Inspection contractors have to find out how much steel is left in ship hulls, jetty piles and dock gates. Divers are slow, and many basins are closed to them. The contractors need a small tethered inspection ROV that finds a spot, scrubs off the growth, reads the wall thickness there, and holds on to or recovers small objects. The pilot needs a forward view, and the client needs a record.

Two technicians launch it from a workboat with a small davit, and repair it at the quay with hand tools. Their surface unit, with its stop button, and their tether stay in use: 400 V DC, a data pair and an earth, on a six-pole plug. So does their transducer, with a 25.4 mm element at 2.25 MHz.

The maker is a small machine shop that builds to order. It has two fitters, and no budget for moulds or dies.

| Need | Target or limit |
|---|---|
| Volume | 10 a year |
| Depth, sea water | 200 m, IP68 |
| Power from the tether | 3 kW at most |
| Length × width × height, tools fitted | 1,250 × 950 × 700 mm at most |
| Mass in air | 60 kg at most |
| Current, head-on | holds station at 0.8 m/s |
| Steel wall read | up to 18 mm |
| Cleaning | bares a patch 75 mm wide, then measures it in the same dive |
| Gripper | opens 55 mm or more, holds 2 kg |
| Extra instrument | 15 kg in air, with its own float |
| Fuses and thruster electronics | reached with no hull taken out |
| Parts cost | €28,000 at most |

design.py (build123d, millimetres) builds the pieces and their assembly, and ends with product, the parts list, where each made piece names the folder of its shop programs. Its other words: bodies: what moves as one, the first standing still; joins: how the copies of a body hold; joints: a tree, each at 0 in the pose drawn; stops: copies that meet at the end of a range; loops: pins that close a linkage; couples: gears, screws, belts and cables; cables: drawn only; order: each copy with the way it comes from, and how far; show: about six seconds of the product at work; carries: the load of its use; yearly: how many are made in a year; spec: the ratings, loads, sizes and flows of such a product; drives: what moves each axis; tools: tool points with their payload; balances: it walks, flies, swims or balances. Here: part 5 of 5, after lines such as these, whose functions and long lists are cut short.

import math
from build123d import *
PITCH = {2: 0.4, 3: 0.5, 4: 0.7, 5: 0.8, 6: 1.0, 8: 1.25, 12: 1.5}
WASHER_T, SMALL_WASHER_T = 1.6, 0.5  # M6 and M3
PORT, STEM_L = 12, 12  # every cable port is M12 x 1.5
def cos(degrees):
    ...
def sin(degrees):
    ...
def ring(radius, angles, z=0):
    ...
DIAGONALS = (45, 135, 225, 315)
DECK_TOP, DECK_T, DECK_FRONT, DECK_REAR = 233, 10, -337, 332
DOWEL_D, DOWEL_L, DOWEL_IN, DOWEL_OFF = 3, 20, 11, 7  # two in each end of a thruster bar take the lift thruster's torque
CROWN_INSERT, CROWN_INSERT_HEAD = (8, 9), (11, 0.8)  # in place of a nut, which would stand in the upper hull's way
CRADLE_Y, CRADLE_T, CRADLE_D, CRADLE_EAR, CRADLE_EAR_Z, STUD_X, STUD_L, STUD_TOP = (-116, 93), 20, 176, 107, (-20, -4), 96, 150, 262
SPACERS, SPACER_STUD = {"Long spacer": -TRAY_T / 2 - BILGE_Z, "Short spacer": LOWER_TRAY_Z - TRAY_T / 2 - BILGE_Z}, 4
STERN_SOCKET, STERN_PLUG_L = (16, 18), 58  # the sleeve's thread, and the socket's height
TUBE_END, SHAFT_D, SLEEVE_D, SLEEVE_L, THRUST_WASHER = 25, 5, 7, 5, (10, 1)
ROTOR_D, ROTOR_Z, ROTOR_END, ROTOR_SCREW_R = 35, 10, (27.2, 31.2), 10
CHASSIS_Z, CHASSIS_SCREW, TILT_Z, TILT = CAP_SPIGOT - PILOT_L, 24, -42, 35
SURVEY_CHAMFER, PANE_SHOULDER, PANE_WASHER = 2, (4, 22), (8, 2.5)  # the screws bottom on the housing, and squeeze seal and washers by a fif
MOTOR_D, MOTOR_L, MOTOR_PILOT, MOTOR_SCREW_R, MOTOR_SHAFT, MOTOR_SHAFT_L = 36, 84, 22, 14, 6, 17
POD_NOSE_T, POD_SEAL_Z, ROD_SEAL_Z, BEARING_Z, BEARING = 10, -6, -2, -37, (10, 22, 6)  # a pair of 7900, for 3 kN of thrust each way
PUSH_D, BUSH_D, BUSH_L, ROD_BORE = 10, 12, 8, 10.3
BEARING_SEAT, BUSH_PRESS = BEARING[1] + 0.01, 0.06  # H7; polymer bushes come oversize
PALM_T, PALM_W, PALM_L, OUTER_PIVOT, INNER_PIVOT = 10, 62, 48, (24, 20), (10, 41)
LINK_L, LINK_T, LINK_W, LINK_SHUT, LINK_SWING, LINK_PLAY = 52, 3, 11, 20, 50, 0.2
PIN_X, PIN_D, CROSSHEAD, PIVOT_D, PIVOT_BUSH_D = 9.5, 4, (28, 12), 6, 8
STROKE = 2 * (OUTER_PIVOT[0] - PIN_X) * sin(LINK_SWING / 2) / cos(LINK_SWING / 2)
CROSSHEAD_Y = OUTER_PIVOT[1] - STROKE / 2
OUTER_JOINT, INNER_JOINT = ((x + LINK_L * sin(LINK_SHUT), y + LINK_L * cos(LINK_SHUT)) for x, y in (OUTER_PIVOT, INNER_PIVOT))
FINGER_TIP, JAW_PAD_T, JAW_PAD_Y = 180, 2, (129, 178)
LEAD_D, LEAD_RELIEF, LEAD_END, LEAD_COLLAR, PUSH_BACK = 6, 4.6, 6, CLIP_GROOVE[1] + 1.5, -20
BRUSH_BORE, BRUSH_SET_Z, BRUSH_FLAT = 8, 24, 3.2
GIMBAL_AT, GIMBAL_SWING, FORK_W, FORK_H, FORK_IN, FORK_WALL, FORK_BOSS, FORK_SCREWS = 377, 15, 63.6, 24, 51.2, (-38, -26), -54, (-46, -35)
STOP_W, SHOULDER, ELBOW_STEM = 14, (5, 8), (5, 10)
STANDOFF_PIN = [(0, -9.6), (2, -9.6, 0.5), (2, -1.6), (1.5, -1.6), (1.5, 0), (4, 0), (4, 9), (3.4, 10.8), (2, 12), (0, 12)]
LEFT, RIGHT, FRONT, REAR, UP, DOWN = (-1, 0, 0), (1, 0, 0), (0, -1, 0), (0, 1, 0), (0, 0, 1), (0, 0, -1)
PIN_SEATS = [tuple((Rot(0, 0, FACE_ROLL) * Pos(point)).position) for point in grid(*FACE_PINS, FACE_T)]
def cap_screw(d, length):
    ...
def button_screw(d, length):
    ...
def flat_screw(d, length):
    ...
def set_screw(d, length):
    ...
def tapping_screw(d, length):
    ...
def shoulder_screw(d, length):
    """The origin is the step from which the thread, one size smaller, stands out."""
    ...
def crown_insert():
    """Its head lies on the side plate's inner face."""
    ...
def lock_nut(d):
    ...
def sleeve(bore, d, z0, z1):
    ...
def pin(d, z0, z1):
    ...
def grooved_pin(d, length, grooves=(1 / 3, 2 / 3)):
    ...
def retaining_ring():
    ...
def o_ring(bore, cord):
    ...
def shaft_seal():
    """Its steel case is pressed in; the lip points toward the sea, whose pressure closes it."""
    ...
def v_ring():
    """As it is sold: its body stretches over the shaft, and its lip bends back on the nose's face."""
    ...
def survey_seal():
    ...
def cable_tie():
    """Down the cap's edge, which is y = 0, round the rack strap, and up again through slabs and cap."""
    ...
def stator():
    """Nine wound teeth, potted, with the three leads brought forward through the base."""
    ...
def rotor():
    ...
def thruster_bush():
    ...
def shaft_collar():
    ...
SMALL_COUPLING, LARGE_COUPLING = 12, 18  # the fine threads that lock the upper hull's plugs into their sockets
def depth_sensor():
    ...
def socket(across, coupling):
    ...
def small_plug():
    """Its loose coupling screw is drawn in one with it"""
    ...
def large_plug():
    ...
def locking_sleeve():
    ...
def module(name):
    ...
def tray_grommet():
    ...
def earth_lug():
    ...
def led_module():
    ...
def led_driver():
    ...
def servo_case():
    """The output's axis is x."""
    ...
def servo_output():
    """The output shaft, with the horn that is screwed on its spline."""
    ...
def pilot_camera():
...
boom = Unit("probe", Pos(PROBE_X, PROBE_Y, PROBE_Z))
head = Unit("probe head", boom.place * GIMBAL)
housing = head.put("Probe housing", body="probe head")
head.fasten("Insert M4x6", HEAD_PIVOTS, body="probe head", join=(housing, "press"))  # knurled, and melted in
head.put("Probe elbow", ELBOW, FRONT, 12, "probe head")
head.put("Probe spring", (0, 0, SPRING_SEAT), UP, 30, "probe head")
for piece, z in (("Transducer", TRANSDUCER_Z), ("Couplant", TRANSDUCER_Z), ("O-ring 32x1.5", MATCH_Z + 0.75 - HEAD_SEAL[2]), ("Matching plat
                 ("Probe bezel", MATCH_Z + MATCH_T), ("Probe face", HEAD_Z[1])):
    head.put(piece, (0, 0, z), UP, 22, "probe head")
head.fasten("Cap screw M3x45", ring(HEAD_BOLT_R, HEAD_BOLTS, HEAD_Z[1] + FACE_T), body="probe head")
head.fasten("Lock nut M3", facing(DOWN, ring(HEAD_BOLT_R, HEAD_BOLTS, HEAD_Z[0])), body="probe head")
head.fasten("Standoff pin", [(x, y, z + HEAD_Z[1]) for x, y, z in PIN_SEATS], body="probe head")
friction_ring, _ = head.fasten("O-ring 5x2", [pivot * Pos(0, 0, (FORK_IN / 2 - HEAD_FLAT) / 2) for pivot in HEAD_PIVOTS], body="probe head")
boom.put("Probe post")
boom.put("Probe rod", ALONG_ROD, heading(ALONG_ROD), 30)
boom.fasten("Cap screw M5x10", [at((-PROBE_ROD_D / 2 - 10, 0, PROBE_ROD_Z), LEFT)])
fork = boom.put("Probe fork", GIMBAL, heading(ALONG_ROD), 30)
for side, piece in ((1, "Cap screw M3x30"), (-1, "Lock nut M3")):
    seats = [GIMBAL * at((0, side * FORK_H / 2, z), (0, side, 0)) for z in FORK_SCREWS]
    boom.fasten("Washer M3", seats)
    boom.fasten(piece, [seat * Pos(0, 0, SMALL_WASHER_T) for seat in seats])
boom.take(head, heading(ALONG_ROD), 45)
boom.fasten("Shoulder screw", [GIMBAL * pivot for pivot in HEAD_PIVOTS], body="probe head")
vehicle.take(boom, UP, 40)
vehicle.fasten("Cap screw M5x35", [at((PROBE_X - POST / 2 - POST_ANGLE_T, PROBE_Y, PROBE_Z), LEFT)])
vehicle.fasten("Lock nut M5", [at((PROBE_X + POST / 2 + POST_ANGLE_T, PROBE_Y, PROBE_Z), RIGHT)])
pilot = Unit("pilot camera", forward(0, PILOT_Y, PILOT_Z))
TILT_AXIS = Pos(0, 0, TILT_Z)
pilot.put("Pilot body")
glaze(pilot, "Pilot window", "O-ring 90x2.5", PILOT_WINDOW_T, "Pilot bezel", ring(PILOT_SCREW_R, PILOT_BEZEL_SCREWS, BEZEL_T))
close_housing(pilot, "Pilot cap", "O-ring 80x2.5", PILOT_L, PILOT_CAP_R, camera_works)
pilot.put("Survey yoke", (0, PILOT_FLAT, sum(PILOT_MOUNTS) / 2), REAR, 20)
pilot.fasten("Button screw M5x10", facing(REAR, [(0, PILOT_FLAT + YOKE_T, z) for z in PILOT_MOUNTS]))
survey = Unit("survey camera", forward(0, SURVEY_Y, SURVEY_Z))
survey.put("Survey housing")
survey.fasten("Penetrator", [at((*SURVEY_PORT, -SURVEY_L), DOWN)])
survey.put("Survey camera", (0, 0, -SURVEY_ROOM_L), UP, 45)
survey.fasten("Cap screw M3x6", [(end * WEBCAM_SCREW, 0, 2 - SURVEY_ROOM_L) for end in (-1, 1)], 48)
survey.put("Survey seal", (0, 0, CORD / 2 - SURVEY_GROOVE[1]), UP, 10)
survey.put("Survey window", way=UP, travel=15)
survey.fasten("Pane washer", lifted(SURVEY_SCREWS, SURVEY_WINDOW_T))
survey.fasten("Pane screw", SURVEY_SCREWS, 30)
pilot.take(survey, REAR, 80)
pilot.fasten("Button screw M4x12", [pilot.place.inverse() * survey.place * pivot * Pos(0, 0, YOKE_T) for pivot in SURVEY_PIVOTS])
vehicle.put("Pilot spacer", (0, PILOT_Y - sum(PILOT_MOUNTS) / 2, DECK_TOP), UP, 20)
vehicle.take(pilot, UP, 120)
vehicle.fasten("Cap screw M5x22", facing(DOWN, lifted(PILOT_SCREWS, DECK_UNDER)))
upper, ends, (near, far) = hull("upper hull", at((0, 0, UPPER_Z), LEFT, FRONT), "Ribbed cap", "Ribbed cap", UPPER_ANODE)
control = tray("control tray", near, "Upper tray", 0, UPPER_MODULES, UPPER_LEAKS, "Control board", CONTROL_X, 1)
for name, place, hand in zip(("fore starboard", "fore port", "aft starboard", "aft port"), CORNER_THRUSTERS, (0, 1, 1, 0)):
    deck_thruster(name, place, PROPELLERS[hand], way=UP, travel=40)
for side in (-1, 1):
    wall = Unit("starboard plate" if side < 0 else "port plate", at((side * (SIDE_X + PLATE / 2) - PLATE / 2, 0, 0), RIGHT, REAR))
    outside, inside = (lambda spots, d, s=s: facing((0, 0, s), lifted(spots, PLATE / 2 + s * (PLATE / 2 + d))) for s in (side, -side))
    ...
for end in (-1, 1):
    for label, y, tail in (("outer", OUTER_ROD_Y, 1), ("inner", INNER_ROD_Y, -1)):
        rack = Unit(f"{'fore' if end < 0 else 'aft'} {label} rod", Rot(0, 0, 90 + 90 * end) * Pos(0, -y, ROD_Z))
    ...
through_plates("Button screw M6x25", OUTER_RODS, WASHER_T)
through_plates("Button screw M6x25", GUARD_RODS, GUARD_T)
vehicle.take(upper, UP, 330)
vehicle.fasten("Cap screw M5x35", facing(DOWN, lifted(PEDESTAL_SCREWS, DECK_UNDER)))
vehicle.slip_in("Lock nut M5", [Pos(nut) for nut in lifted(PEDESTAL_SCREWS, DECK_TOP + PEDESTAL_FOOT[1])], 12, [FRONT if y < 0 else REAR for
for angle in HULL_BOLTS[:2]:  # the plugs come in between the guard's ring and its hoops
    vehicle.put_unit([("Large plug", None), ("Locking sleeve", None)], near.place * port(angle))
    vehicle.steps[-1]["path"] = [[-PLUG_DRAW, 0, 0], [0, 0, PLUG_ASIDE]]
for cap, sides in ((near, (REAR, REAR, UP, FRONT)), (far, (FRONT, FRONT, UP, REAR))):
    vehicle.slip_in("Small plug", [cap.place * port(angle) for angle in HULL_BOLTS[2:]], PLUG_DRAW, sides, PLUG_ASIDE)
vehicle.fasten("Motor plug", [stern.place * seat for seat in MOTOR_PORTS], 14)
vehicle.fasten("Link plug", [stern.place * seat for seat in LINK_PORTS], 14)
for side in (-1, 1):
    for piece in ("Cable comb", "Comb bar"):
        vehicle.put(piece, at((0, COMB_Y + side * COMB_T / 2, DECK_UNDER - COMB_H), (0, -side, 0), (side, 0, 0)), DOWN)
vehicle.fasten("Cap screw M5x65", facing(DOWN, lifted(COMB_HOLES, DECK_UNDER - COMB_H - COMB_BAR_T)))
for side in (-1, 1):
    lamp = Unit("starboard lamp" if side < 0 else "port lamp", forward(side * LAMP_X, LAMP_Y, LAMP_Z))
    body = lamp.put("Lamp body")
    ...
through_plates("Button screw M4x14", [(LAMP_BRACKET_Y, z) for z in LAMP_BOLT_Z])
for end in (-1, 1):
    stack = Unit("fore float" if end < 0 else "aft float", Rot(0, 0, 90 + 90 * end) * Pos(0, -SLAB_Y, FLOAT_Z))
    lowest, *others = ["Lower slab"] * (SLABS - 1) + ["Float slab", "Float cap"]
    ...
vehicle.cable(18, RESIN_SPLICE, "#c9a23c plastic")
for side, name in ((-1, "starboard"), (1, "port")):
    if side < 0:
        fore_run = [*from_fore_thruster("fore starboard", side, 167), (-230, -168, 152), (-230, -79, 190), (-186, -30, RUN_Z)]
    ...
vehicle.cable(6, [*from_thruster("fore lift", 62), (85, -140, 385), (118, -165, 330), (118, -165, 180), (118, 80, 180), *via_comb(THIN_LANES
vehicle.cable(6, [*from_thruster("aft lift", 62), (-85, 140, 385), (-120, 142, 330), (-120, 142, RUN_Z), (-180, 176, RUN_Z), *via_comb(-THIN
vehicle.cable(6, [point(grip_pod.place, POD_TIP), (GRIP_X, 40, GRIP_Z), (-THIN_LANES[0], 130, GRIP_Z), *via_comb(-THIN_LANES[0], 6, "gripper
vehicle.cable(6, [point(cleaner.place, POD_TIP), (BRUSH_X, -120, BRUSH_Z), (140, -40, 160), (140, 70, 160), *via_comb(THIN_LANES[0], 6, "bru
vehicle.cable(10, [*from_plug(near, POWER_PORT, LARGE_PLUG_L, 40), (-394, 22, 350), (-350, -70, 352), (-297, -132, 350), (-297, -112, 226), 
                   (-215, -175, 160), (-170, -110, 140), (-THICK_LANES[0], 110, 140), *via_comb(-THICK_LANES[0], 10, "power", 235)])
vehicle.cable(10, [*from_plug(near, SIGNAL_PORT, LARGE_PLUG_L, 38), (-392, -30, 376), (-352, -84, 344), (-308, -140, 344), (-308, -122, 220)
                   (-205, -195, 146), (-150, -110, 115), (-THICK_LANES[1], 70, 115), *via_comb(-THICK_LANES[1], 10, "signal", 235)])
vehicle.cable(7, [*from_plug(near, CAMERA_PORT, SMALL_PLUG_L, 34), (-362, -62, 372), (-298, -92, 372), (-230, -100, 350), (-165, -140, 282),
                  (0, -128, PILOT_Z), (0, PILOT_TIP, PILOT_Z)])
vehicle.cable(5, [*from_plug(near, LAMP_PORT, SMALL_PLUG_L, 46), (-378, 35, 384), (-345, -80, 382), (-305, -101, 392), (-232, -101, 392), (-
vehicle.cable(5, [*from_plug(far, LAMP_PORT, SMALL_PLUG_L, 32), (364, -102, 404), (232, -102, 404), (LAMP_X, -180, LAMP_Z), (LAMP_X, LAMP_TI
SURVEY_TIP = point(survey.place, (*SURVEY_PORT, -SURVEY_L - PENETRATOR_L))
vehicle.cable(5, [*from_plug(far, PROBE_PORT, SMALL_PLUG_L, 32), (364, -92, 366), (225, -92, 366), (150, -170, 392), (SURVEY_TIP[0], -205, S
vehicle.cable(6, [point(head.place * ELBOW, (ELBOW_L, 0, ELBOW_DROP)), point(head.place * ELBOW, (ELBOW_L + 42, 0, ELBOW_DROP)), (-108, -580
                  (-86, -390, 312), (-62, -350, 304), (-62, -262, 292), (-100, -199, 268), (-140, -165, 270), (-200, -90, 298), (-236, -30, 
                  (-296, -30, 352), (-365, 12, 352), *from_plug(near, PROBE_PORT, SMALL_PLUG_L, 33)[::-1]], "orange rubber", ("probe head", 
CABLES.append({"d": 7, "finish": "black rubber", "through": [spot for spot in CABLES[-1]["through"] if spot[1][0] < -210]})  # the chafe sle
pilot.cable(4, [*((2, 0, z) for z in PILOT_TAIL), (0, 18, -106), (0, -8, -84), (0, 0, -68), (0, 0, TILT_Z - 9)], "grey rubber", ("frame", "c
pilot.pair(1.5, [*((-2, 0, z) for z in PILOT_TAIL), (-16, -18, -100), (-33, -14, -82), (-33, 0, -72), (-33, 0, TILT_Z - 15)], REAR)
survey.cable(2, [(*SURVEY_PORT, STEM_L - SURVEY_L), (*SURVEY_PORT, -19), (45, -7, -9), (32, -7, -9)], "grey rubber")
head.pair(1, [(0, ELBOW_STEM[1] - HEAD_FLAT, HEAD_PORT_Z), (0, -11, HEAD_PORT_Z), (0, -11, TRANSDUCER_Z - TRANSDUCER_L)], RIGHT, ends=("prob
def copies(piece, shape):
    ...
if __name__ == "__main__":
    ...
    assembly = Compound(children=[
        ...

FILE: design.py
        *copies("Fuse block", module("Fuse block")),  # Fuse block
        *copies("Lock washer", sleeve(4.3, 8, 0, 0.6)),  # Lock washer
        *copies("Earth lug", earth_lug()),  # Earth lug
        *copies("Tray grommet", tray_grommet()),  # Tray grommet
        *copies("Speed controller", module("Speed controller")),  # Speed controller
        *copies("Gripper motor", gear_motor()),  # Gripper motor
        *copies("Gripper motor shaft", motor_shaft()),  # Gripper motor shaft
        *copies("Bearing outer ring", sleeve(14.4, BEARING[1], 0, BEARING[2])),  # Bearing outer ring
        *copies("Bearing inner ring", sleeve(BEARING[0], 13.8, 0, BEARING[2])),  # Bearing inner ring
        *copies("Retaining ring", retaining_ring()),  # Retaining ring
        *copies("Pod bush", sleeve(PUSH_D + 0.02, BUSH_D + BUSH_PRESS, 0, BUSH_L)),  # Pod bush
        *copies("Pivot bush", sleeve(PIVOT_D + 0.02, PIVOT_BUSH_D + BUSH_PRESS, 0, PALM_T)),  # Pivot bush
        *copies("Shaft seal", shaft_seal()),  # Shaft seal
        *copies("V-ring", v_ring()),  # V-ring
        *copies("Brush motor", gear_motor()),  # Brush motor
        *copies("Brush motor shaft", motor_shaft()),  # Brush motor shaft
        *copies("Brush", brush()),  # Brush
        *copies("Probe elbow", probe_elbow()),  # Probe elbow
        *copies("Transducer", transducer()),  # Transducer
        *copies("Couplant", couplant()),  # Couplant
        *copies("Shoulder screw", shoulder_screw(*SHOULDER)),  # Shoulder screw
        *copies("Pilot camera", pilot_camera()),  # Pilot camera
        *copies("Servo case", servo_case()),  # Servo case
        *copies("Servo output", servo_output()),  # Servo output
        *copies("Survey camera", survey_camera()),  # Survey camera
        *copies("Survey seal", survey_seal()),  # Survey seal
        *copies("Pane washer", sleeve(PANE_SHOULDER[0] + 0.2, PANE_WASHER[0], 0, PANE_WASHER[1])),  # Pane washer
        *copies("Pane screw", shoulder_screw(*PANE_SHOULDER)),  # Pane screw
        *copies("Large socket", socket(24, LARGE_COUPLING)),  # Large socket
        *copies("Large plug", large_plug()),  # Large plug
        *copies("Locking sleeve", locking_sleeve()),  # Locking sleeve
        *copies("Small socket", socket(17, SMALL_COUPLING)),  # Small socket
        *copies("Small plug", small_plug()),  # Small plug
        *copies("Depth sensor", depth_sensor()),  # Depth sensor
        *copies("Computer", module("Computer")),  # Computer
        *copies("Tether modem", module("Tether modem")),  # Tether modem
        *copies("Pulser", module("Pulser")),  # Pulser
        *copies("Navigation unit", module("Navigation unit")),  # Navigation unit
        *copies("Thruster bush", thruster_bush()),  # Thruster bush
        *copies("Thrust washer", sleeve(SHAFT_D + 0.1, THRUST_WASHER[0], 0, THRUST_WASHER[1])),  # Thrust washer
        *copies("Stator", stator()),  # Stator
        *copies("Rotor", rotor()),  # Rotor
        *copies("Shaft collar", shaft_collar()),  # Shaft collar
        *copies("LED", led_module()),  # LED
        *copies("LED driver", led_driver()),  # LED driver
        *copies("Cable tie", cable_tie()),  # Cable tie
        *copies("Crown insert", crown_insert()),  # Crown insert
        *copies("Button screw M4x10", button_screw(4, 10)),  # Button screw M4x10
        *copies("Button screw M4x12", button_screw(4, 12)),  # Button screw M4x12
        *copies("Button screw M4x14", button_screw(4, 14)),  # Button screw M4x14
        *copies("Button screw M4x18", button_screw(4, 18)),  # Button screw M4x18
        *copies("Button screw M4x22", button_screw(4, 22)),  # Button screw M4x22
        *copies("Button screw M4x30", button_screw(4, 30)),  # Button screw M4x30
        *copies("Button screw M4x35", button_screw(4, 35)),  # Button screw M4x35
        *copies("Button screw M5x10", button_screw(5, 10)),  # Button screw M5x10
        *copies("Button screw M5x12", button_screw(5, 12)),  # Button screw M5x12
        *copies("Button screw M5x16", button_screw(5, 16)),  # Button screw M5x16
        *copies("Button screw M5x20", button_screw(5, 20)),  # Button screw M5x20
        *copies("Button screw M6x12", button_screw(6, 12)),  # Button screw M6x12
        *copies("Button screw M6x25", button_screw(6, 25)),  # Button screw M6x25
        *copies("Cap screw M3x10", cap_screw(3, 10)),  # Cap screw M3x10
        *copies("Cap screw M3x12", cap_screw(3, 12)),  # Cap screw M3x12
        *copies("Cap screw M3x16", cap_screw(3, 16)),  # Cap screw M3x16
        *copies("Cap screw M3x25", cap_screw(3, 25)),  # Cap screw M3x25
        *copies("Cap screw M3x30", cap_screw(3, 30)),  # Cap screw M3x30
        *copies("Cap screw M3x45", cap_screw(3, 45)),  # Cap screw M3x45
        *copies("Cap screw M3x6", cap_screw(3, 6)),  # Cap screw M3x6
        *copies("Cap screw M4x10", cap_screw(4, 10)),  # Cap screw M4x10
        *copies("Cap screw M4x12", cap_screw(4, 12)),  # Cap screw M4x12
        *copies("Cap screw M4x16", cap_screw(4, 16)),  # Cap screw M4x16
        *copies("Cap screw M4x6", cap_screw(4, 6)),  # Cap screw M4x6
        *copies("Cap screw M4x8", cap_screw(4, 8)),  # Cap screw M4x8
        *copies("Cap screw M5x10", cap_screw(5, 10)),  # Cap screw M5x10
        *copies("Cap screw M5x12", cap_screw(5, 12)),  # Cap screw M5x12
        *copies("Cap screw M5x16", cap_screw(5, 16)),  # Cap screw M5x16
        *copies("Cap screw M5x22", cap_screw(5, 22)),  # Cap screw M5x22
        *copies("Cap screw M5x25", cap_screw(5, 25)),  # Cap screw M5x25
        *copies("Cap screw M5x35", cap_screw(5, 35)),  # Cap screw M5x35
        *copies("Cap screw M5x65", cap_screw(5, 65)),  # Cap screw M5x65
        *copies("Cap screw M6x14", cap_screw(6, 14)),  # Cap screw M6x14
        *copies("Cap screw M6x20", cap_screw(6, 20)),  # Cap screw M6x20
        *copies("Cap screw M6x25", cap_screw(6, 25)),  # Cap screw M6x25
        *copies("Cap screw M6x35", cap_screw(6, 35)),  # Cap screw M6x35
        *copies("Flat screw M3x12", flat_screw(3, 12)),  # Flat screw M3x12
        *copies("Flat screw M3x20", flat_screw(3, 20)),  # Flat screw M3x20
        *copies("Flat screw M3x6", flat_screw(3, 6)),  # Flat screw M3x6
        *copies("Flat screw M5x20", flat_screw(5, 20)),  # Flat screw M5x20
        *copies("Grooved pin 3x10", grooved_pin(3, 10)),  # Grooved pin 3x10
        *copies("Grooved pin 3x20", grooved_pin(DOWEL_D, DOWEL_L, (0.15, 0.5))),  # Grooved pin 3x20
        *copies("Grooved pin 4x18", grooved_pin(4, 18)),  # Grooved pin 4x18
        *copies("Insert M3x5", sleeve(3, 4, -5, 0)),  # Insert M3x5
        *copies("Insert M4x6", sleeve(4, 5, -6, 0)),  # Insert M4x6
        *copies("Lock nut M3", lock_nut(3)),  # Lock nut M3
        *copies("Lock nut M4", lock_nut(4)),  # Lock nut M4
        *copies("Lock nut M5", lock_nut(5)),  # Lock nut M5
        *copies("Lock nut M6", lock_nut(6)),  # Lock nut M6
        *copies("O-ring 10x1.8", o_ring(10, 1.8)),  # O-ring 10x1.8
        *copies("O-ring 134x3.5", o_ring(134, 3.5)),  # O-ring 134x3.5
        *copies("O-ring 32x1.5", o_ring(32, 1.5)),  # O-ring 32x1.5
        *copies("O-ring 38x2.5", o_ring(38, 2.5)),  # O-ring 38x2.5
        *copies("O-ring 48x2.5", o_ring(48, 2.5)),  # O-ring 48x2.5
        *copies("O-ring 5x2", o_ring(5, 2)),  # O-ring 5x2
        *copies("O-ring 80x2.5", o_ring(80, 2.5)),  # O-ring 80x2.5
        *copies("O-ring 90x2.5", o_ring(90, 2.5)),  # O-ring 90x2.5
        *copies("Set screw M3x3", set_screw(3, 3)),  # Set screw M3x3
        *copies("Set screw M5x8", set_screw(5, 8)),  # Set screw M5x8
        *copies("Set screw M6x12", set_screw(6, 12)),  # Set screw M6x12
        *copies("Standoff M3x12", sleeve(3, 4.2, 0, 12)),  # Standoff M3x12
        *copies("Stud M6x150", pin(6, -STUD_L, 0)),  # Stud M6x150
        *copies("Tapping screw 2.2x6.5", tapping_screw(2.2, 6.5)),  # Tapping screw 2.2x6.5
        *copies("Tapping screw 2.9x9.5", tapping_screw(2.9, 9.5)),  # Tapping screw 2.9x9.5
        *copies("Washer M3", sleeve(3.2, 7, 0, SMALL_WASHER_T)),  # Washer M3
        *copies("Washer M6", sleeve(6.4, 12, 0, WASHER_T)),  # Washer M6
    ])

# ================================================================ The product

BLACK, YELLOW, STEEL = "#141416 paint", "#f7cf00 paint", "stainless steel"
ANODISED, BLACK_PLASTIC = "#1a1a1d anodised", "#1b1b1e plastic"
ALUMINIUM, A4, ACETAL = "aluminium 6061-T6", "stainless steel 316", "acetal (POM)"


def thread(male, d, start, end, pitch=None):
    return {"male": male, "d": d, "pitch": pitch or PITCH[d], "from": list(start), "to": list(end)}


def made(material, finish, *names):
    return {name: {"folder": name.lower().replace(" ", "_"), "material": material, "finish": finish} for name in names}


def bought(what, material, finish, grams=None, *threads):
    return {"bought": what, "material": material, "finish": finish} | ({"grams": grams} if grams else {}) | ({"threads": list(threads)} if threads else {})


STANDARDS = {"Cap screw": "ISO4762", "Button screw": "ISO7380", "Flat screw": "ISO10642", "Set screw": "ISO4026", "Tapping screw": "TAPPING", "Lock nut": "ISO10511",
             "Washer": "ISO7089", "Stud": "ROD", "Standoff": "STANDOFF", "Insert": "INSERT", "O-ring": "ORING"}
STOCK = {"Insert": ("brass C360", "brass"), "O-ring": ("rubber NBR", "black rubber")}
STEM = thread(True, PORT, (0, 0, 0), (0, 0, -STEM_L))
LARGE = "keyed wet-mate cable plug, 8 poles, 15 A, with locking sleeve"
MOTORS = dict.fromkeys(("Gripper motor", "Brush motor"), "planetary gear motor 36 mm, 27:1, 12 V 3.5 A, 260 rpm, with keyed 6 mm shaft")
SERVO = "micro servo 5 V, 0.1 N m, with horn"
OUTRUNNER = "frameless brushless outrunner motor 2815, potted stator and epoxy-coated magnet rotor, 24 V, 245 rpm/V, 13 A flooded, 18 A peak"
PAIRED = "angular-contact ball bearing 7900, 10 x 22 x 6, one of a matched pair"
SLEEVE_THREAD = (STERN_SOCKET[0], (0, 0, STERN_SOCKET[1]), (0, 0, 8), 1.5)

PIECES = {
    **made("HDPE", "#15161a plastic", "Side plate", "Skid", "Bumper"),
    **made(ALUMINIUM, ANODISED, "Deck", "Deck bracket", "Tether bridge", "Comb bar", "Tie rod", "Rod clamp", "Thruster bar", "Rack strap", "Thruster mount", "Lamp body", "Lamp bezel", "Lamp cap",
           "Lamp bracket", "Pilot body", "Pilot bezel", "Pilot cap", "Pilot spacer", "Survey housing", "Pod body", "Pod nose", "Brush nose", "Pod cap", "Gripper hanger", "Palm",
           "Finger", "Outer link", "Inner link", "Brush frame", "Frame cheek", "Probe post"),
    **made(ALUMINIUM, YELLOW, "Hull tube", "Hull flange", "Pedestal", "Payload pad", "Anode pad", "Ribbed cap", "Nose cap", "Stern cap"),
    **made(ALUMINIUM, "aluminium", "Upper tray", "Lower tray", "Tray angle", "Cold block", "Post angle", "Reflector", "Bearing retainer"),
    **made("aluminium 5052-H32", ANODISED, "Survey yoke"),
    **made(A4, BLACK, "Guard ring", "Tall hoop", "Flat hoop"),
    **made(A4, STEEL, "Brace", "Thruster shaft", "Lead screw", "Brush shaft", "Crosshead", "Pivot sleeve", "Probe bezel", "Standoff pin", "Trim weight"),
    **made("stainless steel 304", STEEL, "Probe spring"),
    **made("phosphor bronze", "bronze", "Push rod"),
    **made("stainless spring steel 301", STEEL, "Probe rod"),
    **made("foam", YELLOW, "Float slab", "Lower slab", "Float filler", "Tongue filler", "Float cap"),  # subsea cross-linked PVC foam, 200 kg/m3, which crushes at 5.4 MPa
    **made("rubber EPDM", "black rubber", "Hull pad"),
    **made("rubber NBR", "black rubber", "Jaw pad", "Buffer"),  # 70 and 90 Shore A
    **made(ACETAL, BLACK_PLASTIC, "Hull cradle", "Thruster foot", "Probe housing", "Probe face", "Cable comb", "Tray disc"),
    **made("PA12", BLACK_PLASTIC, "Foot shoe", "Duct", "Thruster base", "Thruster nose", "Probe fork"),
    **made("PA12", "#2f6fe0 plastic", "Right propeller", "Left propeller"),
    **made("PA12", "#c9c9c6 plastic", "Camera chassis", "Camera cradle"),
    **made("acrylic", "clear", "Lamp window", "Pilot window", "Survey window"),
    **made("acrylic", "#d42a24 plastic", "Matching plate"),
    **made("FR4", "green plastic", "Control board", "Drive board"),
    **{name: bought(f"{STANDARDS[kind]} {size}", *STOCK.get(kind, (A4, STEEL))) for name in PLACES for kind, _, size in [name.rpartition(" ")] if kind in STANDARDS and size[-1].isdigit()},
    "Shoulder screw": bought("low-head shoulder screw 5 x 8, M4, with locking patch", A4, STEEL, None, thread(True, 4, (0, 0, 0), (0, 0, -5))),
    "Pane screw": bought("low-head shoulder screw 4 x 22, M3, with locking patch", A4, STEEL, None, thread(True, 3, (0, 0, 0), (0, 0, -5))),
    "Pane washer": bought("polyurethane washer 4.2 x 8 x 2.5, 90 Shore A", "TPE", "#e0703a rubber"),
    "Crown insert": bought("headed and knurled threaded insert M6 x 9 for thermoplastics", A4, STEEL, None, thread(False, 6, (0, 0, -CROWN_INSERT[1]), (0, 0, CROWN_INSERT_HEAD[1]))),
    "Thrust washer": bought("shim washer DIN 988 5 x 10 x 1", A4, STEEL),
    "Earth lug": bought("crimp ring terminal M4 for the earth wire", "copper", "tin"),
    "Lock washer": bought("serrated lock washer DIN 6798 M4", A4, STEEL),
    "Tray grommet": bought("push-in grommet for a 6 mm hole", "rubber EPDM", "black rubber"),
    "Deck grommet": bought("split grommet for a 22 mm hole and a 6 mm cable", "rubber EPDM", "black rubber"),
    "Grooved pin 3x10": bought("centre-grooved pin ISO 8742 3 x 10", A4, STEEL),
    "Grooved pin 4x18": bought("centre-grooved pin ISO 8742 4 x 18", A4, STEEL),
    "Retaining ring": bought("retaining ring (circlip) DIN 471 10 x 1", "spring steel", "blackened steel") | {"flexible": True},
    "Grooved pin 3x20": bought("half-length grooved pin ISO 8745 3 x 20", A4, STEEL),
    **{name: bought(f"hexagon spacer M3 x {length:g}, male and female", ALUMINIUM, "aluminium", None, thread(True, 3, (0, 0, 0), (0, 0, -SPACER_STUD)),
                    thread(False, 3, (0, 0, length), (0, 0, length - 7))) for name, length in SPACERS.items()},
    "Bearing outer ring": bought(PAIRED, "bearing steel 100Cr6", "steel"),
    "Bearing inner ring": bought(PAIRED, "bearing steel 100Cr6", "steel"),
    "Survey seal": bought("O-ring 99 x 2.5", "rubber NBR", "black rubber"),
    "Thruster bush": bought("flanged polymer plain bearing 5 x 7 x 4.5", ACETAL, "#d8d2b0 plastic"),
    "Pod bush": bought("polymer plain bearing 10 x 12 x 8", ACETAL, "#d8d2b0 plastic"),
    "Pivot bush": bought("polymer plain bearing 6 x 8 x 10", ACETAL, "#2a2a2d plastic"),
    "Shaft seal": bought("spring-energised PTFE rotary lip seal 10 x 18 x 5 in a stainless case, 50 bar", "PTFE", "#6b6b66 plastic", 3),
    "V-ring": bought("V-ring dirt seal for a 10 mm shaft", "rubber NBR", "black rubber"),
    "Couplant": bought("film of silicone ultrasonic coupling gel", "silicone", "clear"),
    "Shaft collar": bought("shaft collar 5 x 12 x 6", A4, STEEL, None, thread(False, 3, (6, 0, 0), (SHAFT_D / 2, 0, 0))),
    "Stator": bought(OUTRUNNER, "electrical steel M270-35A", "#2e6b45 plastic", 62),
    "Rotor": bought(OUTRUNNER, "mild steel S235", "steel", 55, *(thread(False, 3, (x, y, ROTOR_END[1]), (x, y, ROTOR_END[0])) for x, y, _ in ring(ROTOR_SCREW_R, (0, 180)))),
    **{name: bought(what, "mild steel S235", "zinc steel", 330, *(thread(False, 3, (x, y, 0), (x, y, -7)) for x, y, _ in ring(MOTOR_SCREW_R, DIAGONALS))) for name, what in MOTORS.items()},
    **{name + " shaft": bought(what, "steel C45", "steel", 6) for name, what in MOTORS.items()},
    "Servo case": bought(SERVO, "ABS", "#2848a0 plastic", 8),
    "Servo output": bought(SERVO, "PA6", "white plastic", 1),
    "Pilot camera": bought("USB board camera with wide lens, 5 V 1 W", "ABS", "#4a4448 plastic", 22),
    "Survey camera": bought("USB HD camera, 5 V 2 W", "ABS", "#b9aca4 plastic", 70),
    "LED": bought("white COB LED 20 W on an aluminium board", ALUMINIUM, "#fff3c8 plastic", 5),
    "LED driver": bought("LED driver module 12 V 2 A", "FR4", "green plastic", 14),
    "Penetrator": bought("potted cable penetrator M12 x 1.5 with face seal", ALUMINIUM, ANODISED, 14, STEM),
    "Vent plug": bought("vent and vacuum plug M12 x 1.5 with face seal", ALUMINIUM, "#b02020 paint", 14, STEM),
    "Depth sensor": bought("pressure sensor 30 bar M12 x 1.5 with face seal, 5 V", A4, STEEL, 32, STEM),
    "Tether socket": bought("wet-mate bulkhead connector, 6 poles, 600 V 15 A", A4, STEEL, 85, STEM),
    "Motor socket": bought("wet-mate bulkhead socket, 3 poles, 20 A, with face seal", ALUMINIUM, ANODISED, 18, STEM, thread(True, *SLEEVE_THREAD)),
    "Link socket": bought("wet-mate bulkhead socket, 8 poles, 10 A, with face seal", ALUMINIUM, ANODISED, 18, STEM, thread(True, *SLEEVE_THREAD)),
    "Motor plug": bought("keyed wet-mate cable plug, 3 poles, 20 A, with locking sleeve", ACETAL, "#2a2a2d plastic", 18, thread(False, *SLEEVE_THREAD)),
    "Link plug": bought("keyed wet-mate cable plug, 8 poles, 10 A, with locking sleeve", ACETAL, "#2a2a2d plastic", 18, thread(False, *SLEEVE_THREAD)),
    "Large socket": bought("wet-mate bulkhead socket, 8 poles, 15 A, with face seal", "brass C360", "brass", 52, STEM, thread(False, LARGE_COUPLING, (0, 0, 16), (0, 0, 8), 1)),
    "Large plug": bought(LARGE, "PVC", "#2a2a2d plastic", 70),
    "Locking sleeve": bought(LARGE, ACETAL, "#a9adb2 plastic", 13, thread(True, LARGE_COUPLING, (0, 0, 16), (0, 0, 9), 1)),
    "Small socket": bought("wet-mate micro bulkhead socket, 8 poles, with face seal", "brass C360", "brass", 32, STEM, thread(False, SMALL_COUPLING, (0, 0, 16), (0, 0, 8), 1)),
    "Small plug": bought("keyed wet-mate micro cable plug, 8 poles, with coupling screw", "PVC", "#2a2a2d plastic", 18,
                         thread(True, SMALL_COUPLING, (0, 0, 16), (0, 0, 9), 1)),
    "Computer": bought("cased single-board computer, 12 V 6 W", ALUMINIUM, "#3a3f46 paint", 190),
    "Tether modem": bought("power-line Ethernet modem and switch, 12 V 3 W", "ABS", "#35608c plastic", 70),
    "Navigation unit": bought("inertial and satellite navigation unit, 5 V 0.5 W", ALUMINIUM, "#d2691e paint", 35),
    "Pulser": bought("ultrasonic pulser-receiver and digitiser, 12 V 5 W", ALUMINIUM, "aluminium", 380),
    "Leak sensor": bought("leak sensor with sponge probe, 5 V", "ABS", "#35608c plastic", 3),
    "Converter": bought("isolated bus converter 400 V to 24 V 62 A, 97 % efficient, base-cooled, with screw terminals and thermal cut-out", ALUMINIUM, "#55585c paint", 90),
    "Auxiliary converter": bought("isolated converter 400 V to 12 V 20 A, 96 % efficient, base-cooled, with screw terminals and thermal cut-out", ALUMINIUM, "#55585c paint", 75),
    "Thruster fuses": bought("blade fuse block with return bus and screw clamps, 32 V 100 A, four fuses 20 A", "PBT-GF30 V0", BLACK_PLASTIC, 110),
    "Fuse holder": bought("fuse holder with 10 A 500 V DC fuse and inlet filter", "PBT-GF30 V0", BLACK_PLASTIC, 45),
    "Fuse block": bought("blade fuse block with return bus, 12 V, seven fuses: one 10 A, three 3 A and three 1 A", "PBT-GF30 V0", BLACK_PLASTIC, 75),
    "Fan": bought("fan 60 x 60 x 25, 12 V 2 W, 40 m3/h", "PBT-GF30 V0", BLACK_PLASTIC, 60),
    "Speed controller": bought("sensorless brushless speed controller 24 V 30 A on a heat spreader", "FR4", "#2456b0 plastic", 20),
    "Splice pot": bought("potted cable splice box", "PC", "clear", 110, thread(False, 5, (0, 0, 0), (0, 0, -12))),
    "Brush": bought("nylon disc brush 100 mm, bore 8", "PA6", "#2b2b2e plastic", 210, thread(False, 5, (13, 0, BRUSH_SET_Z), (BRUSH_BORE / 2, 0, BRUSH_SET_Z))),
    "Transducer": bought("ultrasonic transducer 2.25 MHz, 25.4 mm element", A4, STEEL, 55),
    "Probe elbow": bought("potted right-angle coaxial outlet M5 with face seal", "PVC", BLACK_PLASTIC, 5, thread(True, ELBOW_STEM[0], (0, 0, 0), (0, 0, -ELBOW_STEM[1]))),
    "Eye bolt": bought("eye bolt DIN 580 M8", A4, STEEL, None, thread(True, 8, (0, 0, 0), (0, 0, -13))),
    "Anode": bought("zinc anode 40 mm", "zinc", "zinc"),
    "Cable tie": bought("cable tie 4.4 x 300", "PA6", BLACK_PLASTIC) | {"flexible": True},
}
PIECES["Lead screw"]["threads"] = [thread(True, LEAD_D, (0, 0, PUSH_BACK), (0, 0, LEAD_END))]
PIECES["Push rod"]["threads"] = [thread(False, LEAD_D, (0, 0, PUSH_BACK), (0, 0, LEAD_END + 2))]
PIECES["Standoff pin"]["threads"] = [thread(True, 4, (0, 0, STANDOFF_PIN[2][1]), (0, 0, STANDOFF_PIN[0][1]))]
PIECES["Probe face"]["threads"] = [thread(False, 4, seat, (*seat[:2], 0)) for seat in PIN_SEATS]

TURNS = 360 * STROKE / PITCH[LEAD_D]
JOINTS = [{"name": name, "type": "hinge", "on": "frame", "moves": name, "at": point(place), "axis": heading(place)} for name, (place, _) in THRUSTERS.items()]
JOINTS += [
    {"name": "grip screw", "type": "hinge", "on": "frame", "moves": "grip screw", "at": point(grip_pod.place), "axis": list(REAR), "range": [0, round(TURNS)]},
    {"name": "push rod", "type": "slide", "on": "frame", "moves": "push rod", "at": point(gripper.place), "axis": list(FRONT), "range": [0, round(STROKE, 2)]},
    {"name": "brush", "type": "hinge", "on": "frame", "moves": "brush", "at": point(cleaner.place), "axis": list(FRONT)},
    {"name": "camera tilt", "type": "hinge", "on": "frame", "moves": "camera tilt", "at": point(pilot.place * TILT_AXIS), "axis": list(RIGHT), "range": [-TILT, TILT]},
    {"name": "probe gimbal", "type": "hinge", "on": "frame", "moves": "probe head", "at": point(head.place), "axis": list(RIGHT), "range": [-GIMBAL_SWING, GIMBAL_SWING],
     "holds_by": [friction_ring, fork]},  # a second ring rubs on the other side
]
LOOPS = []

for name, half in HANDS.items():
    hand = gripper.place * half
    JOINTS += [{"name": body, "type": "hinge", "on": on, "moves": body, "at": point(hand, (*spot, 0)), "axis": heading(hand, way), "range": [0, LINK_SWING]}
               for body, on, spot, way in ((f"{name} crank", "frame", OUTER_PIVOT, DOWN), (f"{name} link", "frame", INNER_PIVOT, DOWN), (f"{name} finger", f"{name} crank", OUTER_JOINT, UP))]
    LOOPS += [{"between": [f"{name} finger", f"{name} link"], "at": point(hand, (*INNER_JOINT, 0)), "axis": list(UP)},
              {"between": [f"{name} crank", "push rod"], "type": "slot", "at": point(hand, (PIN_X, CROSSHEAD_Y, 0)), "axis": list(UP),
               "along": heading(hand, (cos(LINK_SWING / 2), sin(LINK_SWING / 2), 0))}]


def swim(turns, *names):
    return {name: 360 * turns for name in names}


LEVEL, LIFT = [name for name in THRUSTERS if "lift" not in name], ["fore lift", "aft lift"]

product = {
    "name": "Twin-hull inspection ROV with gripper, brush and thickness probe",
    "yearly": 10,
    "pieces": PIECES,
    "bodies": BODIES,
    "joins": JOINS,
    "joints": JOINTS,
    "loops": LOOPS,
    "couples": [{"follows": "push rod", "drive": "grip screw", "ratio": PITCH[LEAD_D] / 360, "between": [push_rod, "Lead screw-1"]}],
    "stops": [{"joint": "push rod", "at": 0, "between": jaw_pads}, {"joint": "push rod", "at": round(STROKE, 2), "between": [crosshead, buffer]}]
             + [{"joint": "probe gimbal", "at": end * GIMBAL_SWING, "between": [housing, fork]} for end in (-1, 1)],
    "drives": [{"joint": name, "by": motor, "rated": 0.5, "peak": 0.7, "speed": 18000} for name, (_, motor) in THRUSTERS.items()]
              + [{"joint": "grip screw", "by": grip_pod.motor, "rated": 0.48, "peak": 0.85, "speed": 1560},
                 {"joint": "brush", "by": cleaner.motor, "rated": 0.48, "peak": 0.85, "speed": 1560},
                 {"joint": "camera tilt", "by": ["Servo case-1", "Servo output-1"], "rated": 0.05, "peak": 0.1, "speed": 300}],
    "tools": [{"on": "Finger-1", "at": point(gripper.place, (0, 0, FINGER_TIP - 20)), "payload_kg": 2},
              {"on": "Deck-1", "at": [0, 0, DECK_TOP], "payload_kg": 15}],  # in air; a payload brings its own foam
    "balances": True,  # it swims
    "carries": [{"on": ["Deck-1"], "newtons": 150}],
    "cables": CABLES,
    "order": ORDER + vehicle.steps,
    "show": [{"light": True, "move": swim(3, *LIFT) | {"camera tilt": 30}, "seconds": 0.6},
             {"light": True, "move": swim(4, *LEVEL) | swim(5, *LIFT) | {"grip screw": round(TURNS), "camera tilt": -20}, "seconds": 3.2},
             {"light": True, "move": swim(6, *LEVEL) | {"grip screw": 2700, "camera tilt": 10}, "seconds": 1.4},
             {"light": True, "move": swim(8, *LEVEL) | {"brush": 1800}, "seconds": 1.2, "steady": True},
             {"light": True, "move": swim(9, *LEVEL) | {"probe gimbal": -10, "camera tilt": 0}, "seconds": 0.6}],
    "spec": {"grams": 53000, "size": [820, None, 600], "volts": 400, "watts": 3000, "ip": 68,
             "work": [{"drive": "grip screw", "by": "motor", "out": "push rod", "travel": 13.5, "newtons": 540, "rated": 450}]},  # at the closing current limit, 0.45 N m
}
